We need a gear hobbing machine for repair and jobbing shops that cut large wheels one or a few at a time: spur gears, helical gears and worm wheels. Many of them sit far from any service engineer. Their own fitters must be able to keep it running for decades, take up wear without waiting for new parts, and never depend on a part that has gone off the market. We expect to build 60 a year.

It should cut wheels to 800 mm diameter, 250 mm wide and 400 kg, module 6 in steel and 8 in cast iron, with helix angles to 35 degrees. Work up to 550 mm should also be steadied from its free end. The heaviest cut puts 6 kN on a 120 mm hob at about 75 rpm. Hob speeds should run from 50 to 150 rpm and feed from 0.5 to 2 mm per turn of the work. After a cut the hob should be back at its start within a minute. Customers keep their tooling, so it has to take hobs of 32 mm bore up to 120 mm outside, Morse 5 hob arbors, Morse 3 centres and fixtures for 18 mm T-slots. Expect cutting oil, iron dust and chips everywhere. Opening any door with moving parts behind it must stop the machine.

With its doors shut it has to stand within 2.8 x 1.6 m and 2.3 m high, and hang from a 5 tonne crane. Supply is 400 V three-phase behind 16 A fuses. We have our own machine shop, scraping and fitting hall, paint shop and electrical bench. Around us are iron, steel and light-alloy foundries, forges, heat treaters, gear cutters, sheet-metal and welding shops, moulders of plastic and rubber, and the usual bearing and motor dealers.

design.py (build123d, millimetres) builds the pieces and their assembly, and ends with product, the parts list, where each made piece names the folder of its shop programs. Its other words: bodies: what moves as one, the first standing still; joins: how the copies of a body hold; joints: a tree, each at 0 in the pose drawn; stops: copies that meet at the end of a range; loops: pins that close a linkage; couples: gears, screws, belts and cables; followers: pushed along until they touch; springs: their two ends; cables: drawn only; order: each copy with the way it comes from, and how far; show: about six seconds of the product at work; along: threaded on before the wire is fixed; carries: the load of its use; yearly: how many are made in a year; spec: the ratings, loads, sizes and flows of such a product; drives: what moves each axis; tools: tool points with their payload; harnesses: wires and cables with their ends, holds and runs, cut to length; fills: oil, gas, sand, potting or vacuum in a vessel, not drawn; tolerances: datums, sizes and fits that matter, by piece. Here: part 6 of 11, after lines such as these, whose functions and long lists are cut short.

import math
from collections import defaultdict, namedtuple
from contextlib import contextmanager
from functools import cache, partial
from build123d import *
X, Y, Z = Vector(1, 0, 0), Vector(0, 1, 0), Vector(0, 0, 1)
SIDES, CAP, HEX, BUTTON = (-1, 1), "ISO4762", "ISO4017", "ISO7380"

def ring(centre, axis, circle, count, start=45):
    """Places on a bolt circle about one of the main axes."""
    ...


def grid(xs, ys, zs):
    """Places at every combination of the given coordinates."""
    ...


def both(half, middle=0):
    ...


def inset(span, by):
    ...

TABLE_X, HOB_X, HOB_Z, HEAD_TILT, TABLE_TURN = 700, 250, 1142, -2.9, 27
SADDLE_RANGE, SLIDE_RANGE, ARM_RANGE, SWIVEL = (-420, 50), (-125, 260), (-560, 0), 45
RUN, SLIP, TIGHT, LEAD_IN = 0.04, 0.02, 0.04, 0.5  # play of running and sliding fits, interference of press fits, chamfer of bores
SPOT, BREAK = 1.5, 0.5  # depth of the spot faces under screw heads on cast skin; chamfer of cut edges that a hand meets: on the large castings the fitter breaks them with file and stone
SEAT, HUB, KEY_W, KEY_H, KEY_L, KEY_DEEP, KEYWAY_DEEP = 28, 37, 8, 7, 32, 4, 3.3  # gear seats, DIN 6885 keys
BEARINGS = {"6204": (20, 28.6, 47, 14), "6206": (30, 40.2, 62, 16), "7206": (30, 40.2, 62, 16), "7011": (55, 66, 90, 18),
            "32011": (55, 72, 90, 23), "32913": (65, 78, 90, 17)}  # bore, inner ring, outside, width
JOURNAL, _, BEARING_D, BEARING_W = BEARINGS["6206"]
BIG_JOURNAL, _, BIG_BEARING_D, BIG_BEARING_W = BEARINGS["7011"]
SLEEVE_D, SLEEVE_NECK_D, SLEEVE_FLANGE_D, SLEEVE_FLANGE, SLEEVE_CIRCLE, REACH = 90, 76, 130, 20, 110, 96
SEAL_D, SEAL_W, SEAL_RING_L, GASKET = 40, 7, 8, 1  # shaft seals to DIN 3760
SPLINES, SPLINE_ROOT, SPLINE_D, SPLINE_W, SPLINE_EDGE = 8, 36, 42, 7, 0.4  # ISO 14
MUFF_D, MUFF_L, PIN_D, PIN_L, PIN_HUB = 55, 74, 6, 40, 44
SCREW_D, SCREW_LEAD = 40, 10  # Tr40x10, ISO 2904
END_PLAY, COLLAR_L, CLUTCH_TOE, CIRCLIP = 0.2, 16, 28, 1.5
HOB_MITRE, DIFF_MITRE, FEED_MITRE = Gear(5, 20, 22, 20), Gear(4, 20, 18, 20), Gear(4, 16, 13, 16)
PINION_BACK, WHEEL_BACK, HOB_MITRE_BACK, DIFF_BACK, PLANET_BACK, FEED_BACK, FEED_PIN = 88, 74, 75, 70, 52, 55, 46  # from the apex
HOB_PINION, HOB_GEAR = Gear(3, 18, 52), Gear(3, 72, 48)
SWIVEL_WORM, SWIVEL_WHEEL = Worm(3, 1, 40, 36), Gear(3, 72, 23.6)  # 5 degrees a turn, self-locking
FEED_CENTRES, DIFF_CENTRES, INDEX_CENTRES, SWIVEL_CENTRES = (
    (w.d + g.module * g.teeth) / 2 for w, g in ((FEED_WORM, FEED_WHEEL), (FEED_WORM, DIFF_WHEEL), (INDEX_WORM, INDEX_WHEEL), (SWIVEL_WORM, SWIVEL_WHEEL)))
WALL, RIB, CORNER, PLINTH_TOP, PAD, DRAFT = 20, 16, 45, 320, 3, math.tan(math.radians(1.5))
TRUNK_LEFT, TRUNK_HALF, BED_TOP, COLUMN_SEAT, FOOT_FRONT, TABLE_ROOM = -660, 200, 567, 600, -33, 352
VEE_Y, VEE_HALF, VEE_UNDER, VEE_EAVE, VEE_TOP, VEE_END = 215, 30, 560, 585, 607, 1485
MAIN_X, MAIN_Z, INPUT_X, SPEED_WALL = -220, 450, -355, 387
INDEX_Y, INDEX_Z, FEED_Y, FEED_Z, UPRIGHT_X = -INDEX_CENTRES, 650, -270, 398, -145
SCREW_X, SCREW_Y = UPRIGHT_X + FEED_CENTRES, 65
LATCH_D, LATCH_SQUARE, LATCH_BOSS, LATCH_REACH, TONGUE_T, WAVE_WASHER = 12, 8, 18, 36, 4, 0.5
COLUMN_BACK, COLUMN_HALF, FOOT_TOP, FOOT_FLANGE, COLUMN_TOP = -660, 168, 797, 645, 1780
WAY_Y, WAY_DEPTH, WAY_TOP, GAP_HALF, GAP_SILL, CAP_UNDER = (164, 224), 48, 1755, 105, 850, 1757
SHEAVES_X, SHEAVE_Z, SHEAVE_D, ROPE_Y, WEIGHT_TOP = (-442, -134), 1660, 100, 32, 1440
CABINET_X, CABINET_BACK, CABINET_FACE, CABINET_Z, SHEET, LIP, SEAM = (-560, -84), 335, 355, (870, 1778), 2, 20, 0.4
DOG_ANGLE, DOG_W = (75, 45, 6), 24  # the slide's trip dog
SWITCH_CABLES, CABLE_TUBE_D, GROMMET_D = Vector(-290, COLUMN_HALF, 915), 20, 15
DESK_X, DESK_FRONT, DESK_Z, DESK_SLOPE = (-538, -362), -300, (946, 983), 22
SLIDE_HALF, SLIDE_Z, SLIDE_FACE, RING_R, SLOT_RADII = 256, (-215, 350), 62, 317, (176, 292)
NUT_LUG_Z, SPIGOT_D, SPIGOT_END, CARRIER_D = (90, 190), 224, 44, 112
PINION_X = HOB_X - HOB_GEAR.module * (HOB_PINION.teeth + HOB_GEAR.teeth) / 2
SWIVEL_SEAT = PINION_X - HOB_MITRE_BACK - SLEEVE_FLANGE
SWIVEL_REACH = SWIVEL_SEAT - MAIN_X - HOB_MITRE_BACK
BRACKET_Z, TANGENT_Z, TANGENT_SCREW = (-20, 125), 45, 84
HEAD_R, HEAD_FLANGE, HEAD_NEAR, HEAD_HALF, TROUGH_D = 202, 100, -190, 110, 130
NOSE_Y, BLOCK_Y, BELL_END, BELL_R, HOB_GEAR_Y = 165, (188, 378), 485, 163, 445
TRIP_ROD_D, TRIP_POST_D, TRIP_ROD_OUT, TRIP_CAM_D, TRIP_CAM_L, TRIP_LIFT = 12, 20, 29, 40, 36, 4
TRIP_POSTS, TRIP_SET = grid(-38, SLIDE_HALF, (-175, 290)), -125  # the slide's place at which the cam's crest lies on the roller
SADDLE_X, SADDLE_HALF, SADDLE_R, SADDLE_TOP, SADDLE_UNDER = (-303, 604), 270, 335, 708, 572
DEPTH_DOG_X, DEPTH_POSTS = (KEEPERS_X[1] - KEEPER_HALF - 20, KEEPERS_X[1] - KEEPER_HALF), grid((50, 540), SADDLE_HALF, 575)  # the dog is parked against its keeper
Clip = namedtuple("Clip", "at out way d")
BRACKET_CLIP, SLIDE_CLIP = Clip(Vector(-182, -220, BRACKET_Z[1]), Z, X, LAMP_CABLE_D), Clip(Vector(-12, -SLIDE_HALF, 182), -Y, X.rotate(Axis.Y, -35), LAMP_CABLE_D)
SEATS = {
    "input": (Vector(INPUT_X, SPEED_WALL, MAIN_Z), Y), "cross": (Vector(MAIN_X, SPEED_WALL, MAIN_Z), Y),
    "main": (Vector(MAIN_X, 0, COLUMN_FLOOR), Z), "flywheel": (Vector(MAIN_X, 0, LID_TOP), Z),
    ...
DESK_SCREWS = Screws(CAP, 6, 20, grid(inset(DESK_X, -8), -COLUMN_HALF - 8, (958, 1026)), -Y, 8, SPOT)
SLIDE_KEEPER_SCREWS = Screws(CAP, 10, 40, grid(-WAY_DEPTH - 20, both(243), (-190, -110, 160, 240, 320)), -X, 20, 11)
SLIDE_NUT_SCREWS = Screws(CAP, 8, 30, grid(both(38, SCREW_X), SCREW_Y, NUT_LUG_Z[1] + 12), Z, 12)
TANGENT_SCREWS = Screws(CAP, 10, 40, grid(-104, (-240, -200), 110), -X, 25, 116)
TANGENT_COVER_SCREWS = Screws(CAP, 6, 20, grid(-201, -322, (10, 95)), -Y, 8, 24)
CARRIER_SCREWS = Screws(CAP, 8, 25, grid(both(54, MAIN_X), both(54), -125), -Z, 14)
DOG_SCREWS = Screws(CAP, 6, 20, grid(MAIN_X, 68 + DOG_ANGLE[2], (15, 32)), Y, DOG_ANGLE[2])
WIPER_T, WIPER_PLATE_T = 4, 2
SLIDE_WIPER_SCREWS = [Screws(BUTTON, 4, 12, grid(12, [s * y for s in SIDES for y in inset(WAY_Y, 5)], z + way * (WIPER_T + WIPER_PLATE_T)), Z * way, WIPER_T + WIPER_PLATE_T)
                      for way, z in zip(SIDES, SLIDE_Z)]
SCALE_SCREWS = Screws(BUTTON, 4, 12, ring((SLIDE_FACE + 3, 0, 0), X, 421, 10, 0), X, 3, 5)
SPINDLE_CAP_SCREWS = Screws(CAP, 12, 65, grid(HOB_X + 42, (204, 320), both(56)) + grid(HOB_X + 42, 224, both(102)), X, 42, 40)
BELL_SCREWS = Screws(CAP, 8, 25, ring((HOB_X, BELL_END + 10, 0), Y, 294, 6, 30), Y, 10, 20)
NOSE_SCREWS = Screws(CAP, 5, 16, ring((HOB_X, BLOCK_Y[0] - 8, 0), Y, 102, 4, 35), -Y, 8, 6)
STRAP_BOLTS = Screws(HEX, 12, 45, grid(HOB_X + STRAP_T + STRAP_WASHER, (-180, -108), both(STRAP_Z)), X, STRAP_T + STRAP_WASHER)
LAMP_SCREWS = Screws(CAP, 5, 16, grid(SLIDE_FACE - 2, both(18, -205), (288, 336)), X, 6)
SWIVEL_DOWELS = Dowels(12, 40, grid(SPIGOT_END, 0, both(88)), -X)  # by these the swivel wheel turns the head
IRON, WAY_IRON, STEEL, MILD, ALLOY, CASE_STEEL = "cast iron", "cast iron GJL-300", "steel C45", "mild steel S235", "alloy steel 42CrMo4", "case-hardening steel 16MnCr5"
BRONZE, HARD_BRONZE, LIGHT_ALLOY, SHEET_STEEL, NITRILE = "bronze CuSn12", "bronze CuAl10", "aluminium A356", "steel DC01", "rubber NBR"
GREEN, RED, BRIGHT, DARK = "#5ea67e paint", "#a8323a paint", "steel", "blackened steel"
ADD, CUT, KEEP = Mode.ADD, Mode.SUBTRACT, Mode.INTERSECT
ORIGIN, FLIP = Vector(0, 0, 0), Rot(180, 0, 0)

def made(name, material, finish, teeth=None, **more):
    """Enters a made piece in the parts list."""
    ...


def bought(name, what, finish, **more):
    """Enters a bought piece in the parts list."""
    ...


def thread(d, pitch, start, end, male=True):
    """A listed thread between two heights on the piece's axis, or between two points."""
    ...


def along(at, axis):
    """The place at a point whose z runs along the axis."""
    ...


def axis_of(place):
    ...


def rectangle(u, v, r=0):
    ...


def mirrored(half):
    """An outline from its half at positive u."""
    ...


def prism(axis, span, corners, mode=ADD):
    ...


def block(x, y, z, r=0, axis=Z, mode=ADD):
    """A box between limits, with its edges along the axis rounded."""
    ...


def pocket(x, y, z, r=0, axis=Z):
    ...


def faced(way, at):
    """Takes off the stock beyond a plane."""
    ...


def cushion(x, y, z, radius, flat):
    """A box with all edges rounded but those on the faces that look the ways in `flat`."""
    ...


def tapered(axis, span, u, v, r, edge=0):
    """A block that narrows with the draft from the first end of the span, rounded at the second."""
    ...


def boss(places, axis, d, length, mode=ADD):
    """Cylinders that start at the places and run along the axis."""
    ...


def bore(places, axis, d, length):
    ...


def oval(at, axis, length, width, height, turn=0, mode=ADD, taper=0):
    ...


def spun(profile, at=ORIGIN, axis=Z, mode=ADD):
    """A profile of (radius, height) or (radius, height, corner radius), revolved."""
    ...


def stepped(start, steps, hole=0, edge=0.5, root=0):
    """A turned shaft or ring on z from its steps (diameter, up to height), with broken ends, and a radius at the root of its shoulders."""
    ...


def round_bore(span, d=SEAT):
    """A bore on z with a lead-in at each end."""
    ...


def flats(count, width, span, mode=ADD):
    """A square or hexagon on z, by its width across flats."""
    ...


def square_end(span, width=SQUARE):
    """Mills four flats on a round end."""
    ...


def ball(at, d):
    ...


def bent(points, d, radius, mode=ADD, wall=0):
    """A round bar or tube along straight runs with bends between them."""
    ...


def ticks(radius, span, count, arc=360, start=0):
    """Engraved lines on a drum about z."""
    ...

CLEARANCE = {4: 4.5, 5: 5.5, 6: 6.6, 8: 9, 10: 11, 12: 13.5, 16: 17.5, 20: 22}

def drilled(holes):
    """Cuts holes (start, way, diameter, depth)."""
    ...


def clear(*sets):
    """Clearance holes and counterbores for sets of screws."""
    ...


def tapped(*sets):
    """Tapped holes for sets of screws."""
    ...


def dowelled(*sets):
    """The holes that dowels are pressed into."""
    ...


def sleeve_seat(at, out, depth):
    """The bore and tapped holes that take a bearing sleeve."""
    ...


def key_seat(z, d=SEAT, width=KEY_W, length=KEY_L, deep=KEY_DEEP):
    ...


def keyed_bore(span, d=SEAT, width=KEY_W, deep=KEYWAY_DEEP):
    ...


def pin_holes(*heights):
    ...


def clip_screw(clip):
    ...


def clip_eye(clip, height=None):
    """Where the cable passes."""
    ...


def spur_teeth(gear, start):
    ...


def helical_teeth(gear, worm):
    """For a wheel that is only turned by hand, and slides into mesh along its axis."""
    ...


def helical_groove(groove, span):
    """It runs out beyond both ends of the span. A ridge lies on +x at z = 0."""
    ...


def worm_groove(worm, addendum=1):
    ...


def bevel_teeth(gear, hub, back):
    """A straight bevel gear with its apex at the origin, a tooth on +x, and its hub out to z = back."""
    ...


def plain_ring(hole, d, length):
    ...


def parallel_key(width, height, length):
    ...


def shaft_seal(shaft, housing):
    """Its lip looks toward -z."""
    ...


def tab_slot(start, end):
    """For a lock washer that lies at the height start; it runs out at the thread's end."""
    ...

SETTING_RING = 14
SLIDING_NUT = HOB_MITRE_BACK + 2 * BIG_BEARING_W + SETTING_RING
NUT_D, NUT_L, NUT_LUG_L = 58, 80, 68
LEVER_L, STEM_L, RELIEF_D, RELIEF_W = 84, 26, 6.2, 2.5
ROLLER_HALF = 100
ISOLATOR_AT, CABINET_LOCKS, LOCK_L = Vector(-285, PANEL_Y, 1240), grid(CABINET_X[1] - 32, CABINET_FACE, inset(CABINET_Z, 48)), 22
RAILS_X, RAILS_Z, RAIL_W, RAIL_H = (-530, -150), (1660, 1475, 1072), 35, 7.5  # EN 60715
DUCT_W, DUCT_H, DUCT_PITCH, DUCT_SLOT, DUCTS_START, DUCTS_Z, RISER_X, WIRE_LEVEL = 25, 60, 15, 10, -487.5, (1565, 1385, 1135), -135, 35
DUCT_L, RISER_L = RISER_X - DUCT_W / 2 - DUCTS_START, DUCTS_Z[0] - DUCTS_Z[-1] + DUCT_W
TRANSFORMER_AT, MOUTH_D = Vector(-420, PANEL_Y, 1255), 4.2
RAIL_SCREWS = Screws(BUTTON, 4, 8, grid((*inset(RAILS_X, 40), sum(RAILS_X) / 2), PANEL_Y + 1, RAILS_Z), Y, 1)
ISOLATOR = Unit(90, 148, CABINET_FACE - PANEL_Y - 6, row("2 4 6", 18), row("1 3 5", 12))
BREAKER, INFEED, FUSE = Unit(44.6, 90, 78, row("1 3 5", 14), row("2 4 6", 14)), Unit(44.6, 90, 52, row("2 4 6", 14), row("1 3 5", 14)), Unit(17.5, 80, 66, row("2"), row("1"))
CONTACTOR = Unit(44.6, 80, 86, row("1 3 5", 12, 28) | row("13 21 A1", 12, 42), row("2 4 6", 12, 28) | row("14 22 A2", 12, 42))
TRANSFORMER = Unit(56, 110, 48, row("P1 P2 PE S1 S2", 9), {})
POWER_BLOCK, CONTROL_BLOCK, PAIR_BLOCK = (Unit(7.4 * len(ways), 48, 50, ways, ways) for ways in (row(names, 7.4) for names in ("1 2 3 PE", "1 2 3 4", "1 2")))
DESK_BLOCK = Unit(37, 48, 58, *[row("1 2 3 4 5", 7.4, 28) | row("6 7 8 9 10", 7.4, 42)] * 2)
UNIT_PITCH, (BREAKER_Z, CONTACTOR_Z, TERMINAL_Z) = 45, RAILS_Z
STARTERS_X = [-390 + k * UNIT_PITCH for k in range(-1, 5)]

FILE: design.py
ON_RAILS = {
    **{mark: (f"{kind} breaker", BREAKER, x, BREAKER_Z) for mark, kind, x in zip(("Q5", "Q1", "Q2", "Q3", "Q4"), ("Small", "Main", "Rapid", "Small", "Small"), STARTERS_X)},
    "infeed": ("Infeed block", INFEED, STARTERS_X[-1], BREAKER_Z),
    **{f"K{k}": ("Contactor", CONTACTOR, x, CONTACTOR_Z) for k, x in enumerate(STARTERS_X[1:], 1)},  # main, up, down, coolant, oil
    "F1": ("Fuse holder", FUSE, -435, CONTACTOR_Z), "F2": ("Fuse holder", FUSE, -465, CONTACTOR_Z), "lamp": ("Terminal pair", PAIR_BLOCK, -510, CONTACTOR_Z),
    **{mark: ("Power terminals", POWER_BLOCK, x, TERMINAL_Z) for mark, x in (("supply", -465), ("main", -435), ("rapid", -405), ("oil", -375), ("coolant", -165))},
    "earth": ("Earth bar", CONTROL_BLOCK, -510, TERMINAL_Z), "doors": ("Terminal pair", PAIR_BLOCK, -315, TERMINAL_Z), "desk": ("Desk terminals", DESK_BLOCK, -285, TERMINAL_Z),
    "slide": ("Control terminals", CONTROL_BLOCK, -240, TERMINAL_Z), "saddle": ("Control terminals", CONTROL_BLOCK, -195, TERMINAL_Z),
    "feed": ("Control terminals", CONTROL_BLOCK, -345, TERMINAL_Z),
}
SWITCHGEAR = {**ON_RAILS, "Q0": ("Isolator", ISOLATOR, ISOLATOR_AT.X, ISOLATOR_AT.Z), "T": ("Transformer", TRANSFORMER, TRANSFORMER_AT.X, TRANSFORMER_AT.Z)}


@bought("DIN rail", "top-hat rail 35 x 7.5 to EN 60715, 380 long", "zinc steel", material=MILD)
def make_din_rail():
    with BuildPart() as rail:
        hat = mirrored([(12.5, 1), (12.5, RAIL_H), (RAIL_W / 2, RAIL_H), (RAIL_W / 2, RAIL_H - 1), (13.5, RAIL_H - 1), (13.5, 0)])
        prism(X, RAILS_X, [corner[::-1] for corner in hat])
        bore([X * p.X for p in RAIL_SCREWS.seats[::len(RAILS_Z)]], Y, CLEARANCE[4], 1)
    return rail.part


def duct(length, slots, width, sides=SIDES):
    with BuildPart() as trough:
        block((0, length), both(DUCT_W / 2), (0, DUCT_H))
        pocket((0, length), both(DUCT_W / 2 - 1.5), (2, DUCT_H))
        for s in SIDES:
            pocket((0, length), (s * (DUCT_W / 2 - 0.6), s * DUCT_W), (DUCT_H - 6, DUCT_H - 3))
        with Locations(*grid(slots, [s * DUCT_W / 2 for s in sides], 12 + DUCT_H / 2)):
            Box(width, 4, DUCT_H, mode=CUT)
        bore(grid(inset((0, length), 40), 0, 0), Z, CLEARANCE[4], 2)
    return trough.part


def duct_lid(length):
    half = DUCT_W / 2
    with BuildPart() as lid:
        prism(X, inset((0, length), 2), mirrored([(half, 0), (half, -3), (half - 0.5, -3), (half + 0.4, -5.5), (half + 1.2, -5.5), (half + 1.2, 1.5)]))
    return lid.part


@bought("Row duct", "slotted wiring duct 25 x 60, 340 long", "grey plastic", material="PVC")
def make_row_duct():
    return duct(DUCT_L, [DUCT_PITCH * (k + 0.5) for k in range(round(DUCT_L / DUCT_PITCH))], DUCT_SLOT)


@bought("Side duct", "wiring duct 25 x 60, 455 long, broken out for the rows", "grey plastic", material="PVC")
def make_side_duct():
    return duct(RISER_L, [z - DUCTS_Z[-1] + DUCT_W / 2 for z in DUCTS_Z], DUCT_W - 3, [-1])


@bought("Row duct lid", "lid for wiring duct 25, 340 long", "grey plastic", material="PVC")
def make_row_duct_lid():
    return duct_lid(DUCT_L)


@bought("Side duct lid", "lid for wiring duct 25, 455 long", "grey plastic", material="PVC")
def make_side_duct_lid():
    return duct_lid(RISER_L)


@bought("Earth stud", "weld stud M6x12 with a contact flange, ISO 13918", "copper", material=MILD, threads=[thread(6, 1, 2, 14)])
def make_earth_stud():
    with BuildPart() as stud:
        stepped(0, [(13, 2), (6, 14)])
    return stud.part


@bought("Grommet", "rubber grommet for a hole of 15, bore 11", "black rubber", material="rubber EPDM", flexible=True)
def make_grommet():
    with BuildPart() as grommet:
        stepped(-2, [(GROMMET_D + 1.5, 0), (GROMMET_D, SHEET), (GROMMET_D + 4, SHEET + 2)], 11)
    return grommet.part


def gland_body(size, d):
    with BuildPart() as gland:
        spun([(d / 2, -10), (size / 2, -10), (size / 2, 8), (size / 2 + 2, 8), (size / 2 + 2, 20, 4), (d / 2, 20)])
        flats(6, size + 6, (0, 5))
    return gland.part


def gland_nut(size):
    with BuildPart() as nut:
        flats(6, size + 6, (0, 5))
        bore(ORIGIN, Z, size, 5)
    return nut.part


CABINET_LOCK = "quarter-turn lock, square 8, body M22x1.5, with cam and friction spring"


@bought("Cabinet lock", CABINET_LOCK, "chrome", grams=50, threads=[thread(22, 1.5, 0, -16)])
def make_cabinet_lock():
    with BuildPart() as lock:
        stepped(-LOCK_L, [(22, 0), (28, 5)], edge=1)
        bore((0, 0, 5), -Z, 16, 11)
        bore(ORIGIN, -Z, 12, LOCK_L)
    return lock.part


@bought("Lock insert", CABINET_LOCK, "chrome", grams=20, threads=[thread(5, 0.8, -LOCK_L - 3, -LOCK_L + 14, False)])
def make_lock_insert():
    with BuildPart() as insert:
        stepped(-LOCK_L, [(11.9, -6), (15.8, -3)])
        flats(4, LATCH_SQUARE, (-LOCK_L - 3, 4))
        bore(Z * (-LOCK_L - 3), Z, 5, 17)
    return insert.part


@bought("Lock cam", CABINET_LOCK, "zinc steel", grams=18)
def make_lock_cam():
    """Turns in behind the cabinet's lip, and draws the door onto its seal"""
    with BuildPart() as cam:
        prism(X, (-10, 26), mirrored([(10, -3), (10, -2), (6, 0)]))
        flats(4, LATCH_SQUARE + 0.1, (-3, 0), CUT)
    return cam.part


@bought("Lock nut", "lock nut M22x1.5", "zinc steel", material=MILD, threads=[thread(22, 1.5, 0, 5, False)])
def make_lock_nut():
    return gland_nut(22)


@bought("Hinge pin half", "weld-on lift-off hinge 20 x 80", GREEN, material=MILD)
def make_hinge_pin_half():
    with BuildPart() as half:
        stepped(-40, [(16, 0), (8, 15)])
        block((0, 10), (-14, -2), (-40, 0))
    return half.part


@bought("Hinge eye half", "weld-on lift-off hinge 20 x 80", GREEN, material=MILD)
def make_hinge_eye_half():
    with BuildPart() as half:
        stepped(0, [(16, 40)])
        block((0, 10), (2, 14), (0, 40))
        bore(ORIGIN, Z, 8.1, 17)
    return half.part


DESK_FLANGE = DESK_SCREWS.seats[0].Y - SPOT
DESK_RISE = math.tan(math.radians(DESK_SLOPE)) * (-COLUMN_HALF - DESK_FRONT)
DESK_TOP = Pos(sum(DESK_X) / 2, (DESK_FRONT - COLUMN_HALF) / 2, DESK_Z[1] + DESK_RISE / 2) * Rot(DESK_SLOPE, 0, 0)
BUTTONS = [DESK_TOP * Pos(p) for p in grid((-48, 0, 48), (-32, 22), 0)]
DESK_WALL, DESK_OUTLET, BUTTON_L, STOP_COLLAR = 5, DESK_TOP * Pos(-73, 20, 0), 26, 1
DESK_HOLES = [(place.position, -axis_of(place), d, DESK_WALL) for places, d in ((BUTTONS, 22.5), ([DESK_OUTLET], 6)) for place in places]


def desk_wedge(wall, stock):
    """The desk's outside, or the room within a wall; it narrows toward the front."""
    rear, depth, (left, right) = stock - COLUMN_HALF, -COLUMN_HALF - DESK_FRONT, inset(DESK_X, wall)
    top, narrows = DESK_Z[1] - wall / math.cos(math.radians(DESK_SLOPE)), depth * DRAFT
    with BuildPart(mode=Mode.PRIVATE) as wedge:
        prism(X, DESK_X, [(DESK_FRONT + 8 + wall, DESK_Z[0] + wall, 4), (rear, DESK_Z[0] + wall - narrows), (rear, top + DESK_RISE * (1 + stock / depth)),
                          (DESK_FRONT + wall, top + DESK_RISE * wall / depth, 3)])
        prism(Z, (0, COLUMN_TOP), [(left, rear), (right, rear), (right - narrows, DESK_FRONT), (left + narrows, DESK_FRONT)], KEEP)
    return wedge.part


def button_desk_casting(stock=2):
    with BuildPart() as desk:
        add(tapered(Y, (stock - COLUMN_HALF, DESK_FLANGE), inset(DESK_X, -16), inset((DESK_Z[0], DESK_Z[1] + DESK_RISE), -5), 6))
        add(desk_wedge(0, stock))
        add(desk_wedge(DESK_WALL, stock), mode=CUT)
    return desk.part


@made("Button desk", LIGHT_ALLOY, GREEN)
def make_button_desk():
    with BuildPart() as desk:
        add(button_desk_casting())
        faced(Y, -COLUMN_HALF)
        drilled(DESK_HOLES)
        clear(DESK_SCREWS)
    return desk.part


def push_button():
    with BuildPart() as button:
        stepped(-BUTTON_L, [(22, 0), (30, 7), (21, 12)], edge=1)
    return button.part


@bought("Start button", "push button 22 mm, 1 NO, 24 V 3 A", "black plastic", grams=45, threads=[thread(22, 1, 0, -14)])
def make_start_button():
    return push_button()


@bought("Stop button", "emergency stop button 22 mm to ISO 13850, mushroom 40, latching, twist to release, 1 NC forced open, 24 V 3 A", "#c01818 plastic", grams=70,
        threads=[thread(22, 1, 0, -14)])
def make_stop_button():
    with BuildPart() as button:
        stepped(-BUTTON_L, [(22, 0), (30, 12), (20, 22)], edge=1)
        spun([(0, 20), (20, 20, 1), (20, 32, 6), (0, 34)])
    return button.part


@bought("Stop collar", "yellow backing disc 60 for an emergency stop", "#f0c814 plastic", material="PVC")
def make_stop_collar():
    return plain_ring(22.5, 60, STOP_COLLAR)


@bought("Button nut", "ring nut M22x1 for push buttons", "black plastic", grams=3, threads=[thread(22, 1, 0, 6, False)])
def make_button_nut():
    return plain_ring(22, 28, 6)


@bought("Lamp socket", "surface junction box 24 V 6 A", "#d8d2c4 plastic", grams=80)
def make_lamp_socket():
    with BuildPart() as socket:
        block(both(20), both(36), (0, 4), 4)
        block(both(20), both(22), (0, 34), 5)
        bore(grid(0, both(29), 0), Z, 4.5, 4)
    return socket.part


def cable_clip(d):
    eye = clip_eye(Clip(ORIGIN, Z, X, d))
    with BuildPart() as clip:
        block(both(6), (-6, eye.Y), (0, 1))
        boss(eye - X * 6, X, d + 2, 12)
        bore(eye - X * 6, X, d, 12)
        bore(ORIGIN, Z, CLEARANCE[4], 1)
    return clip.part


# ---------------------------------------------------------------- hob slide
TEE_LIP, GIB_T, STOP_R = 15, 6, 135
SLIDE_GLASS = Vector(12, -SLIDE_HALF, 272)
SLIDE_GALLERY, SLIDE_NIPPLE, WAY_MIDDLE = SLIDE_GLASS + X * 8, Vector(20, -130, SLIDE_Z[1]), sum(WAY_Y) / 2
SLIDE_OIL_HOLES = [(SLIDE_NIPPLE, -Z, 8, SLIDE_NIPPLE.Z - SLIDE_GALLERY.Z), *[(p, X, 3, SLIDE_GALLERY.X) for p in grid(0, both(WAY_MIDDLE), SLIDE_GALLERY.Z)]]
# The feed nut has a nipple of its own; the cross drilling is plugged behind the nut
SLIDE_NUT_NIPPLE, SLIDE_NUT_PLUG = Vector(32, SCREW_Y, SLIDE_Z[1]), Vector(-118, SCREW_Y, NUT_LUG_Z[1] - NUT_LUG_L / 2)
SLIDE_NUT_WAYS = [(SLIDE_NUT_NIPPLE, -Z, 5, SLIDE_NUT_NIPPLE.Z - SLIDE_NUT_PLUG.Z + 1), (SLIDE_NUT_PLUG, X, 6, SLIDE_NUT_NIPPLE.X - SLIDE_NUT_PLUG.X + 1)]
GIB_SCREWS = grid(-WAY_DEPTH / 2, WAY_Y[1] + GIB_T, (-160, 70, 285))
# The worm that swivels the head lies in a pocket under the spigot; its square is on the far side
SWIVEL_WORM_AT, SWIVEL_WORM_Y, SWIVEL_WORM_PIN, SWIVEL_ROD_D, SWIVEL_ROD_Y = Vector(28, 0, -SWIVEL_CENTRES), (-26, 36), 28, 16, (-56, 300)
SWIVEL_POCKET, SWIVEL_POCKET_FLOOR = rectangle(inset(SWIVEL_WORM_Y, -0.1), (-SWIVEL_CENTRES - 24, -95), 9), SWIVEL_WORM_AT.X - 23
SWIVEL_WORM_HUB, SWIVEL_STOP = 28, Vector(SLIDE_FACE, 0, STOP_R)
SWIVEL_DIAL_R, SWIVEL_DIAL_L, POINTER_D, POINTER_L, POINTER_SEAT = 20, 12, 3, 28, 10
SWIVEL_INDEX, HEAD_INDEX = SWIVEL_WORM_AT + (0, SWIVEL_ROD_Y[1], SWIVEL_DIAL_R + 2.5), Vector(SLIDE_FACE + 10.5, 0, HEAD_R)  # pins that the scales are read against
ROPE_ENDS = grid(-102, both(ROPE_Y), NUT_LUG_Z[1])
KEEPER_X, SLIDE_LUG_Z = (-WAY_DEPTH - 31, -WAY_DEPTH), (-83, BRACKET_Z[1] + 2)
SLIDE_SCREWS = (SLIDE_KEEPER_SCREWS, SLIDE_NUT_SCREWS, TANGENT_SCREWS, CARRIER_SCREWS, SCALE_SCREWS, LAMP_SCREWS, DOG_SCREWS, *SLIDE_WIPER_SCREWS, clip_screw(SLIDE_CLIP))


def on_ring(radius, angle, x):
    """A place on the slide's face, by its angle from +y toward +z."""
    return Vector(x, radius * math.cos(math.radians(angle)), radius * math.sin(math.radians(angle)))


def hob_slide_casting():
    with BuildPart() as slide:
        add(cushion((-WAY_DEPTH, SLIDE_FACE - 8), both(SLIDE_HALF), SLIDE_Z, 14, [-X, -Z]))
        spun([(0, -30), (SLIDE_HALF - 10, -30), (RING_R, 34, 20), (RING_R, SLIDE_FACE), (0, SLIDE_FACE)], axis=X)
        pocket(both(100), both(RING_R), (-RING_R, SLIDE_Z[0]))
        block((KEEPER_X[0], 10), (-SLIDE_HALF - 22, -182), SLIDE_LUG_Z, 10)
        pocket((-WAY_DEPTH - 1, 0), (-WAY_Y[1], WAY_Y[1] + GIB_T), SLIDE_Z)
        # neck between the ways, with the nut's lug and the housing of the mitre gears
        block((-145, 0), (-62, 36), (-111, NUT_LUG_Z[1]), 10)
        block((-145, 0), both(62), both(62), 20, X)
        block((-118, 0), both(ROLLER_HALF - 2), NUT_LUG_Z, 10)
        block((-100, 0), both(GAP_HALF - 3), NUT_LUG_Z, 10)
        # its web stops on the sill of the column and under the cap
        block((-40, 0), (-62, -30), (GAP_SILL - HOB_Z - SLIDE_RANGE[0], CAP_UNDER - HOB_Z - SLIDE_RANGE[1]), 4)
        block((MAIN_X - 68, -135), both(68), (-111, 76), 8)
        pocket((MAIN_X - 70, MAIN_X + HOB_MITRE_BACK), both(57), (-HOB_MITRE_BACK, 64), 8, X)
        bore((MAIN_X, 0, 0), Z, SPLINE_D + 6, 80)
        spun([(0, 71), (SPLINE_D / 2, 71), (52, 76), (0, 76)], X * MAIN_X, mode=CUT)  # leads the oil that drips from the cap to the gears
        block((-12, 0), both(50), (-SWIVEL_CENTRES - 32, -100))
        boss(SWIVEL_WORM_AT + Y * SWIVEL_ROD_Y[1], -Y, 52, 60)
        bore((SCREW_X, SCREW_Y, -120), Z, SCREW_D + 6, 400)
    return slide.part


def tee_slot(r):
    """The section of a circular T-slot 14 to DIN 650."""
    return [(r + u, SLIDE_FACE - v) for u, v in mirrored([(7, -1), (7, TEE_LIP), (12, TEE_LIP), (12, TEE_LIP + 9)])]


# No bolt comes to the inner slot's mouth. The outer slot runs out at the slide's lower edge, where its lips end square:
# with the gear end swung down more than 7 degrees the lower outer bolt is taken out, and five bolts and the worm hold the head.
MOUTH_ANGLES = (180, -48.5)
SLOT_MOUTHS = [on_ring(r, angle, SLIDE_FACE) for r, angle in zip(SLOT_RADII, MOUTH_ANGLES)]


@made("Hob slide", WAY_IRON, GREEN)
def make_hob_slide():
    with BuildPart() as slide:
        add(hob_slide_casting())
        bore((MAIN_X, 0, -111), Z, CARRIER_D, 40)
        bore((SCREW_X, SCREW_Y, NUT_LUG_Z[1]), -Z, NUT_D, NUT_L - 10)
        bore(ROPE_ENDS, -Z, 12, 30)
        # spigot recess and circular T-slots for M12
        bore((SWIVEL_SEAT, 0, 0), X, SPIGOT_D, SLIDE_FACE)
        sleeve_seat(*SEATS["swivel"], SWIVEL_REACH)
        for r in SLOT_RADII:
            spun(tee_slot(r), axis=X, mode=CUT)
        bore(SLOT_MOUTHS, -X, 34, TEE_LIP + 9)
        bore(SWIVEL_STOP, -X, 12, 31)
        prism(X, (SWIVEL_POCKET_FLOOR, SLIDE_FACE), SWIVEL_POCKET, CUT)
        bore(SWIVEL_WORM_AT + Y * SWIVEL_ROD_Y[1], -Y, SWIVEL_ROD_D, SWIVEL_ROD_Y[1] - SWIVEL_ROD_Y[0] + 4)
        bore(SWIVEL_INDEX, -Y, POINTER_D, POINTER_SEAT)
        bore(GIB_SCREWS, Y, 8, 60)
        bore(TRIP_POSTS, -Y, 8, 16)
        # the gallery behind the sight glass feeds a cross groove on each way
        bore(SLIDE_GLASS, Y, 33, 12)
        drilled([(SLIDE_GALLERY, Y, 12, SLIDE_HALF + WAY_MIDDLE + 8), (SLIDE_NIPPLE, -Z, 10, 10), *SLIDE_OIL_HOLES])
        drilled([(SLIDE_NUT_NIPPLE, -Z, 10, 10), (SLIDE_NUT_PLUG, X, 8, 14), *SLIDE_NUT_WAYS])
        for at in grid(0, both(WAY_MIDDLE), SLIDE_GALLERY.Z):
            pocket((0, 1.5), both(22, at.Y), both(3, at.Z), 2.5, X)
        tapped(*SLIDE_SCREWS)
    return slide.part


@made("Trip dog", MILD, "zinc steel")
def make_trip_dog():
    """A length of angle that strikes a limit switch at each end of the travel"""
    (reach, foot, wall), back = DOG_ANGLE, DOG_SCREWS.seats[0].Y - DOG_SCREWS.grip
    with BuildPart() as dog:
        block(both(DOG_W / 2, MAIN_X), (back, back + reach), both(wall / 2))
        block(both(DOG_W / 2, MAIN_X), (back, back + wall), (-wall / 2, foot - wall / 2))
        clear(DOG_SCREWS)
    return dog.part


TRIP_POST_L, TRIP_BORE = TRIP_ROD_OUT + TRIP_ROD_D / 2 + 12, TRIP_ROD_D + 0.1


@made("Trip rod post", STEEL, DARK, threads=[thread(8, 1.25, -14, -RELIEF_W), thread(8, 1.25, TRIP_POST_L - 12, TRIP_POST_L, False)])
def make_trip_rod_post():
    with BuildPart() as post:
        stepped(-14, [(8, -RELIEF_W), (RELIEF_D, 0), (TRIP_POST_D, TRIP_POST_L)], edge=1)
        drilled([((-TRIP_POST_D, 0, TRIP_ROD_OUT), X, TRIP_BORE, 2 * TRIP_POST_D), (Z * TRIP_ROD_OUT, Z, 8, TRIP_POST_L)])
    return post.part


@made("Trip rod", STEEL, BRIGHT)
def make_trip_rod():
    """z = 0 in its first post"""
    with BuildPart() as rod:
        stepped(-TRIP_ROD_D, [(TRIP_ROD_D, (DEPTH_POSTS[1] - DEPTH_POSTS[0]).length + TRIP_ROD_D)], edge=1)
    return rod.part


@made("Trip cam", STEEL, DARK)
def make_trip_cam():
    """Clamped anywhere on the slide's rod, it stops the machine at the end of a cut that runs down or up"""
    r, half = TRIP_CAM_D / 2, TRIP_CAM_L / 2
    with BuildPart() as cam:
        spun([(0, -half), (r - 7, -half), (r, -6), (r, 6), (r - 7, half), (0, half)])
        drilled([(Z * -half, Z, TRIP_BORE, TRIP_CAM_L), (ORIGIN, -X, 8, r)])
    return cam.part


DEPTH_ROD_AT = Vector(sum(DEPTH_DOG_X) / 2, SADDLE_HALF + TRIP_ROD_OUT, DEPTH_POSTS[0].Z)


@made("Depth dog", STEEL, DARK)
def make_depth_dog():
    """Clamped anywhere on the saddle's rod, it stops the infeed by the inner switch, and then meets the dead stop"""
    _, y, z = DEPTH_ROD_AT
    with BuildPart() as dog:
        prism(X, DEPTH_DOG_X, [(TRUNK_HALF + 1, 530, 2), (y + 18, 530, 20), (y + 18, z + 18, 6), (y - 18, z + 18, 6), (y - 18, VEE_UNDER - 4, 7), (TRUNK_HALF + 1, VEE_UNDER - 4, 2)])
        drilled([(DEPTH_ROD_AT - X * 10, X, TRIP_BORE, 20), (DEPTH_ROD_AT, Y, 8, 18)])
    return dog.part


WIPER_BITE, WIPER_GAP = 0.3, 1  # the felt presses on the way, and its plate stays clear


def way_wiper(edge, thickness):
    with BuildPart() as wiper:
        block((edge, 22), both(34), (0, thickness), 1)
        bore([Vector(p.X, p.Y - WAY_MIDDLE) for p in SLIDE_WIPER_SCREWS[0].seats if p.Y > 0], Z, CLEARANCE[4], thickness)
    return wiper.part


@made("Way wiper", "felt", "grey felt")
def make_way_wiper():
    return way_wiper(-WIPER_BITE, WIPER_T)


@made("Way wiper plate", SHEET_STEEL, DARK)
def make_way_wiper_plate():
    return way_wiper(WIPER_GAP, WIPER_PLATE_T)


def slide_keeper(length, holes):
    with BuildPart() as keeper:
        block(both(length / 2), (-13, 58), (0, KEEPER_X[1] - KEEPER_X[0]), 4)
        pocket(both(length), (17, 60), (0, RUN))
        clear(SLIDE_KEEPER_SCREWS._replace(seats=grid(holes, 0, SLIDE_KEEPER_SCREWS.grip), out=Z))
    return keeper.part


@made("Upper keeper", IRON, BRIGHT)
def make_upper_keeper():
    return slide_keeper(220, (-80, 0, 80))


@made("Lower keeper", IRON, BRIGHT)
def make_lower_keeper():
    return slide_keeper(130, both(40))


@made("Slide gib", IRON, BRIGHT)
def make_slide_gib():
    """The tips of its three screws stand in dimples"""
    with BuildPart() as gib:
        block(both(WAY_DEPTH / 2 - 0.1), (RUN - GIB_T, 0), SLIDE_Z)
        bore([Vector(0, 0, p.Z) for p in GIB_SCREWS], -Y, 8.2, 2)
    return gib.part


@made("Mitre carrier", IRON, BRIGHT)
def make_mitre_carrier():
    """Holds the bearings of the sliding mitre gear; z = 0 at the apex"""
    with BuildPart() as carrier:
        stepped(HOB_MITRE_BACK, [(CARRIER_D - SLIP, SLIDING_NUT)])
        block(both(67), both(67), (SLIDING_NUT - CARRIER_SCREWS.grip, SLIDING_NUT), 10)
        bore(ORIGIN, Z, BIG_BEARING_D - 7, SLIDING_NUT)
        bore(grid(0, 0, (HOB_MITRE_BACK, SLIDING_NUT - BIG_BEARING_W)), Z, BIG_BEARING_D, BIG_BEARING_W)
        bore(grid(both(54), both(54), 0), Z, 9, SLIDING_NUT)
    return carrier.part


BRACKET_X, BRACKET_Y, TANGENT_FLOOR, BRACKET_ROOM_END = (-216, -92), (-314, -182), 42, FEED_Y + FEED_BACK


BRACKET_WINDOW, BRACKET_WINDOW_L, BRACKET_WINDOW_W = Vector(UPRIGHT_X + 34, -251, TANGENT_Z), 112, 48


def take_off_bracket_casting(stock=3):
    front, back = inset(BRACKET_Y, -stock)
    with BuildPart() as bracket:
        add(tapered(Y, (back, front), inset(BRACKET_X, -3.5), (BRACKET_Z[0] - 6, BRACKET_Z[1] + 4), 17))
        add(tapered(Y, (back, -SLIDE_HALF), (BRACKET_X[1] - 30, KEEPER_X[0] + 4), (70, BRACKET_Z[1] + 4), 4))
        add(tapered(Y, (front, BRACKET_ROOM_END - stock), both(40, UPRIGHT_X), (TANGENT_Z - TANGENT_FLOOR + 2, 95), 14), mode=CUT)
    return bracket.part


@made("Take-off bracket", IRON, GREEN)
def make_take_off_bracket():
    """Carries the mitre pair from which a tangential head would take its feed."""
    with BuildPart() as bracket:
        add(take_off_bracket_casting())
        block((BRACKET_X[0] - 10, KEEPER_X[0]), BRACKET_Y, (BRACKET_Z[0], BRACKET_Z[1] + 10), mode=KEEP)
        pocket(both(42, UPRIGHT_X), (BRACKET_Y[0], BRACKET_ROOM_END), (TANGENT_Z - TANGENT_FLOOR, 97), 11, Y)
        oval((UPRIGHT_X + 34, -251, TANGENT_Z), X, 112, 48, 60, 90, CUT)
        bore((UPRIGHT_X, FEED_Y, BRACKET_Z[0]), Z, PIN_HUB, 30)
        bore((UPRIGHT_X, FEED_Y, TANGENT_Z), Z, SEAT + 2, 100)
        bore((UPRIGHT_X, BRACKET_Y[1], TANGENT_Z), -Y, SEAT, 40)
        bore((UPRIGHT_X, BRACKET_Y[1], TANGENT_Z), -Y, 38, 6 + END_PLAY)
        bore(clip_eye(BRACKET_CLIP, 0), Z, 44, 10)
        clear(TANGENT_SCREWS)
        tapped(TANGENT_COVER_SCREWS, clip_screw(BRACKET_CLIP))
    return bracket.part


def take_off_cover_casting(stock=3):
    with BuildPart() as cover:
        add(tapered(Y, (BRACKET_Y[0] + stock, BRACKET_Y[0] - 32), BRACKET_X, BRACKET_Z, 14, 12))
        add(tapered(Y, (BRACKET_Y[0] + stock, BRACKET_Y[0] - 22), both(42, UPRIGHT_X), (0, 105), 12, 5), mode=CUT)
    return cover.part


@made("Take-off cover", IRON, GREEN)
def make_take_off_cover():
    with BuildPart() as cover:
        add(take_off_cover_casting())
        faced(Y, BRACKET_Y[0])
        clear(TANGENT_COVER_SCREWS)
    return cover.part


@made("Take-off gear", HARD_BRONZE, "bronze", FEED_MITRE)
def make_take_off_gear():
    with BuildPart() as gear:
        bevel_teeth(FEED_MITRE, 52, TANGENT_FLOOR)
        boss((0, 0, TANGENT_FLOOR), Z, PIN_HUB - RUN, TANGENT_SCREW + 16 - TANGENT_FLOOR)
        bore(ORIGIN, Z, SEAT, 120)
        bore((0, 0, TANGENT_SCREW), -X, 8, 30)
    return gear.part


@made("Take-off collar", STEEL, BRIGHT)
def make_take_off_collar():
    with BuildPart() as collar:
        stepped(TANGENT_Z - BRACKET_Z[0] + END_PLAY, [(68, TANGENT_SCREW + 18)], PIN_HUB, 1.5)
        bore((0, 0, TANGENT_SCREW), -X, 8, 40)
    return collar.part


@made("Take-off stud", STEEL, DARK)
def make_take_off_stud():
    end = BRACKET_Y[1] - FEED_Y
    with BuildPart() as stud:
        stepped(26, [(SEAT - RUN, end - 6), (36, end)])
        pin_holes(FEED_PIN)
    return stud.part

@made("Degree ring", STEEL, "chrome")
def make_degree_ring():
    with BuildPart() as scale_ring:
        stepped(0, [(440, 8)], 2 * HEAD_R + 1)
        ticks(220, (3.5, 8), 2 * SWIVEL + 1, 2 * SWIVEL, -SWIVEL)
        clear(SCALE_SCREWS._replace(seats=ring(Z * SCALE_SCREWS.grip, Z, 421, 10, 90), out=Z))
    return scale_ring.part


@made("Swivel wheel", "ductile iron", BRIGHT, SWIVEL_WHEEL)
def make_swivel_wheel():
    """Turns on the flange of the swivel sleeve, shut in behind the head's spigot"""
    with BuildPart() as wheel:
        helical_teeth(SWIVEL_WHEEL, SWIVEL_WORM)
        round_bore(both(SWIVEL_WHEEL.face / 2), SLEEVE_FLANGE_D + 0.1)
        bore([Vector(p.Z, 0, -20) for p in SWIVEL_DOWELS.places], Z, SWIVEL_DOWELS.d + SLIP, 40)
    return wheel.part


def chamfered_blank(worm, hub):
    """The half section of a worm whose ends fall to its hub at 30 degrees, so that the thread ends in no feather edge."""
    groove, half = worm_groove(worm), worm.face / 2
    crest = half - (groove.d - hub) / 2 * math.tan(math.radians(30))
    return [(0, -half), (hub / 2, -half), (groove.d / 2, -crest), (groove.d / 2, crest), (hub / 2, half), (0, half)]


@made("Swivel worm", ALLOY, BRIGHT, SWIVEL_WORM)
def make_swivel_worm():
    """Its ends bear on the walls of its pocket, which is packed with grease"""
    with BuildPart() as worm:
        spun(chamfered_blank(SWIVEL_WORM, SWIVEL_WORM_HUB))
        helical_groove(worm_groove(SWIVEL_WORM), both(SWIVEL_WORM.face / 2))
        stepped(SWIVEL_WORM_Y[0], [(SWIVEL_WORM_HUB, SWIVEL_WORM_Y[1])])
        round_bore(SWIVEL_WORM_Y, SWIVEL_ROD_D)
        pin_holes(SWIVEL_WORM_PIN)
    return worm.part


SWIVEL_DIAL = (SWIVEL_ROD_Y[1] + 0.5, SWIVEL_ROD_Y[1] + SWIVEL_DIAL_L)
SWIVEL_LINES, SWIVEL_TICKS, SWIVEL_SQUARE, SWIVEL_SQUARE_L = (SWIVEL_DIAL[1] - 4.5, SWIVEL_DIAL[1]), 60, 12, 20
SWIVEL_DIAL_SCREW = Vector(-SWIVEL_DIAL_R, 0, SWIVEL_DIAL[0] + 4)


@made("Swivel worm shaft", STEEL, BRIGHT)
def make_swivel_worm_shaft():
    """Ends in a square for a ratchet spanner"""
    end = SWIVEL_DIAL[1] + 24
    with BuildPart() as shaft:
        stepped(SWIVEL_ROD_Y[0], [(SWIVEL_ROD_D - RUN, end)], edge=1)
        square_end((end - SWIVEL_SQUARE_L, end), SWIVEL_SQUARE)
        pin_holes(SWIVEL_WORM_PIN)
    return shaft.part


@made("Swivel dial", STEEL, BRIGHT)
def make_swivel_dial():
    """60 lines of 5 minutes"""
    with BuildPart() as dial:
        stepped(SWIVEL_DIAL[0], [(2 * SWIVEL_DIAL_R, SWIVEL_DIAL[1])], SWIVEL_ROD_D)
        ticks(SWIVEL_DIAL_R, SWIVEL_LINES, SWIVEL_TICKS)
        bore(SWIVEL_DIAL_SCREW, X, 5, SWIVEL_DIAL_R)
    return dial.part


@made("Nozzle post", STEEL, DARK)
def make_nozzle_post():
    """Sticks in the outer slot, and is pulled out before the head is swung far."""
    with BuildPart() as post:
        stepped(-TEE_LIP - 8, [(14 - RUN, 0), (34, 8), (26, 24), (20, 242)], edge=1.5)
    return post.part


LAMP_FOOT = Vector(SLIDE_FACE - 8, -205, 312)
LAMP_NECK, LAMP_WAY = Vector(296, -60, -112), Vector(-0.72, 0.66, -0.2).normalized()


@bought("Lamp", "machine lamp 24 V 40 W with jointed arm", "#cfccc0 paint", grams=1400)
def make_lamp():
    with BuildPart() as lamp:
        block((0, 6), both(26), both(33), 6, X)
        block((0, 30), both(12), both(28), 8, Y)
        ball((38, 0, 0), 26)
        bent([(38, 0, 0), (150, -20, -32), LAMP_NECK + LAMP_WAY * 10], 12, 60)
        spun([(0, -38), (28, -38, 10), (30, 16), (58, 34, 30), (65, 92), (63, 92), (56, 36, 28), (0, 22)], LAMP_NECK, LAMP_WAY)
        ball(LAMP_NECK + LAMP_WAY * 48, 56)
        with Locations(along(LAMP_NECK - LAMP_WAY * 38, -LAMP_WAY)), PolarLocations(8, 4):  # vents
            Hole(2, 6)
        bore([p - LAMP_FOOT for p in LAMP_SCREWS.seats], -X, 5.5, 6)
    return lamp.part


# ---------------------------------------------------------------- hob head
HEAD_BOLTS = [(SLOT_RADII[0], angle) for angle in (90, -90, 50, -50)] + [(SLOT_RADII[1], angle) for angle in (36, -36)]
# The spindle runs in two taper roller bearings, back to back; the cups grease them from the room between
SPINDLE_D, SPINDLE_COLLAR_D, SPINDLE_BORE, GEAR_ROOM = 70, 72, 82, 413
NOSE_JOURNAL, _, SPINDLE_SEAT_D, NOSE_BEARING_W = BEARINGS["32913"]
SPINDLE_SHOULDERS = (BLOCK_Y[0] + NOSE_BEARING_W, GEAR_ROOM - BEARINGS["32011"][3])
SPINDLE_SEATS = [(Vector(HOB_X, end, 0), Y * -s, SPINDLE_SEAT_D, abs(end - shoulder)) for s, end, shoulder in zip(SIDES, (BLOCK_Y[0], GEAR_ROOM), SPINDLE_SHOULDERS)]
PINION_BEARINGS = (HOB_MITRE_BACK, GEAR_ROOM - BEARING_W)
HEAD_BACK, HEAD_SEATS = SLIDE_FACE + 10, [on_ring(r, angle, HEAD_FLANGE) for r, angle in HEAD_BOLTS]
SLEEVE_SCREW = Vector(HEAD_BACK, 340, 0)
OIL_WAY, OIL_WAY_HALF, COOLANT_WAY, COOLANT_WAY_HALF = Vector(142, -156, 0), 118, Vector(166, 158, 0), 138
CUPS = [Vector(HOB_X + 18, y, 146) for y in (250, 290, 351)] + [Vector(HOB_X + 55, 455, 168)]
SPINDLE_CAP_Y = (BLOCK_Y[0], BLOCK_Y[1] - 1)
BLOCK_SIDE = [(140, -132), (BLOCK_Y[1], -146), (BLOCK_Y[1], 146), (140, 132)]


def hob_head_casting(rim=BELL_END):
    back, axis = HEAD_BACK, Vector(HOB_X, 0, 0)
    with BuildPart() as head:
        add(cushion((back, HOB_X), (HEAD_NEAR, 150), both(HEAD_HALF), 34, [X, Y]))
        spun([(0, SPIGOT_END), ((SPIGOT_D - RUN) / 2, SPIGOT_END), ((SPIGOT_D - RUN) / 2, SLIDE_FACE), (HEAD_R, SLIDE_FACE), (HEAD_R, 88, 16), (135, 112, 40), (100, 160), (0, 160)], axis=X)
        boss(OIL_WAY - Z * OIL_WAY_HALF, Z, 92, 2 * OIL_WAY_HALF)
        prism(X, (back, HOB_X), BLOCK_SIDE)
        block((back, HOB_X), (BLOCK_Y[1] - 10, 430), both(125), 50, Y)
        spun([(0, BLOCK_Y[1]), (74, BLOCK_Y[1]), (BELL_R, 418, 70), (BELL_R, rim), (0, rim)], axis, Y)
        boss((PINION_X + 6, BLOCK_Y[1], 0), Y, 104, rim - BLOCK_Y[1])
        # seats and lugs of the T-bolts
        boss(HEAD_SEATS[:4], -X, 42, 20)
        for seat in HEAD_SEATS[4:]:
            oval((back, seat.Y, seat.Z * 0.85), X, 106, 54, HEAD_FLANGE - back)
        boss(HEAD_SEATS[4:], -X, 50, HEAD_FLANGE - SLIDE_FACE)
        boss(COOLANT_WAY - Z * COOLANT_WAY_HALF, Z, 30, 2 * COOLANT_WAY_HALF)
        boss(CUPS[-1], -Z, 24, 20)
        # gear room and mitre chamber
        spun([(0, GEAR_ROOM), (114, GEAR_ROOM), (132, 440), (132, rim), (0, rim)], axis, Y, CUT)
        pocket((40, PINION_X + 58), both(HOB_MITRE_BACK), both(72), 20, X)
        bore(OIL_WAY, Y, 30, 90)
    return head.part


@made("Hob head", WAY_IRON, GREEN, threads=[thread(36, 1.5, OIL_WAY + Z * s * OIL_WAY_HALF, OIL_WAY + Z * s * (OIL_WAY_HALF - 20), False) for s in SIDES])
def make_hob_head():
    axis = Vector(HOB_X, 0, 0)
    with BuildPart() as head:
        add(hob_head_casting())
        bore(HEAD_SEATS, X, 34, 40)
        bore(HEAD_SEATS, -X, CLEARANCE[12], 40)
        # trough for hob and outboard bearing, spindle bore
        bore(axis + Y * BLOCK_Y[0], -Y, TROUGH_D, 420)
        drilled([(axis, Y, SPINDLE_BORE, BELL_END), *SPINDLE_SEATS])
        # pinion shaft, oil and coolant ways, groove of the swivel stop
        bore((PINION_X, 0, 0), Y, BEARING_D, BELL_END)
        bore((PINION_X, GEAR_ROOM, 0), Y, 70, 80)
        bore(SLEEVE_SCREW, X, 8, 20)
        for at, half, core, mouth in ((OIL_WAY, OIL_WAY_HALF, 32, 36), (COOLANT_WAY, COOLANT_WAY_HALF, 12, 16)):
            drilled([(at - Z * half, Z, core, 2 * half), *[(at + Z * s * half, Z * -s, mouth, 20) for s in SIDES]])
        drilled([(CUPS[-1], -Z, 10, 14), (CUPS[-1], -Z, 5, 56), (HEAD_INDEX, -Z, POINTER_D, POINTER_SEAT)])
        with BuildSketch(Plane.YZ.offset(SLIDE_FACE)):
            SlotArc(Edge.make_circle(STOP_R, start_angle=90 - SWIVEL, end_angle=90 + SWIVEL), 12.2)
        extrude(amount=12, mode=CUT)
        tapped(SPINDLE_CAP_SCREWS, BELL_SCREWS, NOSE_SCREWS, STRAP_BOLTS)
        dowelled(SWIVEL_DOWELS)
    return head.part


def spindle_cap_casting(stock=3):
    near, far = inset(SPINDLE_CAP_Y, -stock - 2)
    half = [(HOB_X - stock, 141), (HOB_X + 40, 139, 22), (HOB_X + 44, 72, 30), (HOB_X + 74, 34, 50)]
    with BuildPart() as cap:
        prism(Y, (near, far), half + [(c[0], -c[1], *c[2:]) for c in reversed(half)])
        prism(Z, both(150), [(HOB_X - stock, near), (HOB_X + 80, near + 2), (HOB_X + 80, far - 2), (HOB_X - stock, far)], KEEP)
        for seat in SPINDLE_CAP_SCREWS.seats:
            height = 18 if abs(seat.Z) < 80 else 10
            spun([(0, -20), (15.8, -20), (14.8, height, 4), (0, height)], seat, X)
        for cup in CUPS[:3]:
            add(tapered(X, (HOB_X - stock, cup.X + 15), both(16, cup.Y), (cup.Z - 60, cup.Z + 2), 6, 5))
        bore((HOB_X - 2 * stock, near, 0), Y, SPINDLE_BORE - 6, far - near)
    return cap.part


@made("Spindle cap", WAY_IRON, GREEN)
def make_spindle_cap():
    with BuildPart() as cap:
        add(spindle_cap_casting())
        block((HOB_X, HOB_X + 80), SPINDLE_CAP_Y, both(160), mode=KEEP)
        bore(CUPS[:3], Z, 20, 3)
        drilled([((HOB_X, BLOCK_Y[0], 0), Y, SPINDLE_BORE, 200), SPINDLE_SEATS[0]])
        bore(CUPS[:3], -Z, 10, 14)
        bore(CUPS[:3], -Z, 8.5, 120)
        clear(SPINDLE_CAP_SCREWS)
        tapped(NOSE_SCREWS)
    return cap.part


def gear_lid_casting(stock=3):
    with BuildPart() as lid:
        spun([(0, -stock), (BELL_R, -stock), (BELL_R - 1, 20, 12), (0, 20)], Vector(HOB_X, BELL_END, 0), Y)
        spun([(0, -stock), (52, -stock), (51.5, 10, 3), (0, 10)], Vector(PINION_X + 6, BELL_END, 0), Y)
        spun([(0, -stock), (131, -stock), (128, 8, 4), (0, 8)], Vector(HOB_X, BELL_END, 0), Y, CUT)
    return lid.part


@made("Gear lid", IRON, GREEN)
def make_gear_lid():
    with BuildPart() as lid:
        add(gear_lid_casting())
        faced(-Y, BELL_END)
        drilled([((HOB_X, BELL_END, 0), Y, 51, 20), (SPINDLE_SEAL_AT, Y, 62, SEAL_W)])
        clear(BELL_SCREWS)
    return lid.part


SPINDLE_SEAL_AT, SPINDLE_TAIL_D = Vector(HOB_X, BELL_END + 8, 0), 48


@bought("Spindle seal", "radial shaft seal DIN 3760 A 48x62x7", "black rubber", material=NITRILE)
def make_spindle_seal():
    return shaft_seal(SPINDLE_TAIL_D, 62)


@made("Head plug", STEEL, BRIGHT, threads=[thread(36, 1.5, -3, -16)])
def make_head_plug():
    with BuildPart() as plug:
        stepped(-16, [(36, -3), (33.7, 0), (78, 12)], edge=1.5)
        flats(4, 22, (12, 34))
    return plug.part


@bought("Grease cup", "grease cup DIN 3411 size 2, M10x1", DARK, grams=60, threads=[thread(10, 1, 0, -9)])
def make_grease_cup():
    with BuildPart() as cup:
        stepped(-9, [(10, 0), (17, 12), (29, 34), (12, 40)], edge=1)
    return cup.part


@bought("Nose seal", "radial shaft seal AS 72x86x7", "black rubber", material=NITRILE)
def make_nose_seal():
    return shaft_seal(SPINDLE_COLLAR_D, 86)


def morse(mouth, rate, start, length, mode=ADD):
    """A Morse taper that narrows along +z from its gauge plane."""
    spun([(0, start), (mouth / 2, start), ((mouth - rate * length) / 2, start + length), (0, start + length)], mode=mode)


MORSE_5, MORSE_3, ARBOR_FLATS = (44.399, 0.0526), (23.825, 0.0502), 50  # DIN 228
SPINDLE_NUT, SPINDLE_END = HOB_GEAR_Y + HOB_GEAR.face / 2, 512
SPINDLE_KEY = (GEAR_ROOM + SPINDLE_NUT) / 2


@made("Hob spindle", CASE_STEEL, BRIGHT, threads=[thread(BIG_JOURNAL, 2, SPINDLE_NUT - 1, SPINDLE_NUT + 14)])
def make_hob_spindle():
    """z = 0 on the swivel axis. Morse 5 socket, with a driving slot across the nose."""
    with BuildPart() as spindle:
        stepped(NOSE_Y - 10, [(SPINDLE_D, BLOCK_Y[0] - 8), (SPINDLE_COLLAR_D, BLOCK_Y[0]), (NOSE_JOURNAL, SPINDLE_SHOULDERS[0] + 1), (NOSE_JOURNAL - 1, SPINDLE_SHOULDERS[1] - SETTING_RING),
                              (BIG_JOURNAL, SPINDLE_NUT + 14), (SPINDLE_TAIL_D, SPINDLE_END)], 22, 1)
        tab_slot(SPINDLE_NUT, SPINDLE_NUT + 14)
        pocket(both(50), both(ARBOR_FLATS / 2 + RUN), (NOSE_Y - 10, NOSE_Y))
        morse(*MORSE_5, NOSE_Y, 136, CUT)
        key_seat(SPINDLE_KEY, BIG_JOURNAL, 16, 50, 6)
    return spindle.part


@bought("Spindle key", "parallel key DIN 6885 A 16x10x50", BRIGHT, material=STEEL)
def make_spindle_key():
    return parallel_key(16, 10, 50)


@made("Spindle gear", CASE_STEEL, BRIGHT, HOB_GEAR)
def make_spindle_gear():
    half = HOB_GEAR.face / 2
    with BuildPart() as gear:
        spur_teeth(HOB_GEAR, -half)
        stepped(GEAR_ROOM - HOB_GEAR_Y, [(71, GEAR_ROOM - HOB_GEAR_Y + 3), (84, 0)])
        bore(ring(Z * half, Z, 140, 6, 30), -Z, 36, HOB_GEAR.face)
        keyed_bore((GEAR_ROOM - HOB_GEAR_Y, half), BIG_JOURNAL, 16, 4.3)
    return gear.part


@made("Pinion shaft", CASE_STEEL, BRIGHT, HOB_PINION)
def make_pinion_shaft():
    """z = 0 in the middle of its teeth"""
    seat = PINION_BEARINGS[0] - HOB_GEAR_Y
    with BuildPart() as shaft:
        stepped(seat - HUB + 1, [(SEAT - SLIP, seat + 0.5), (JOURNAL, GEAR_ROOM - HOB_GEAR_Y), (38, 0)])
        spur_teeth(HOB_PINION, -HOB_PINION.face / 2)
        key_seat(seat - (HUB - 1) / 2)
        bore((0, 0, seat - HUB + 1), Z, 10, 24)
    return shaft.part
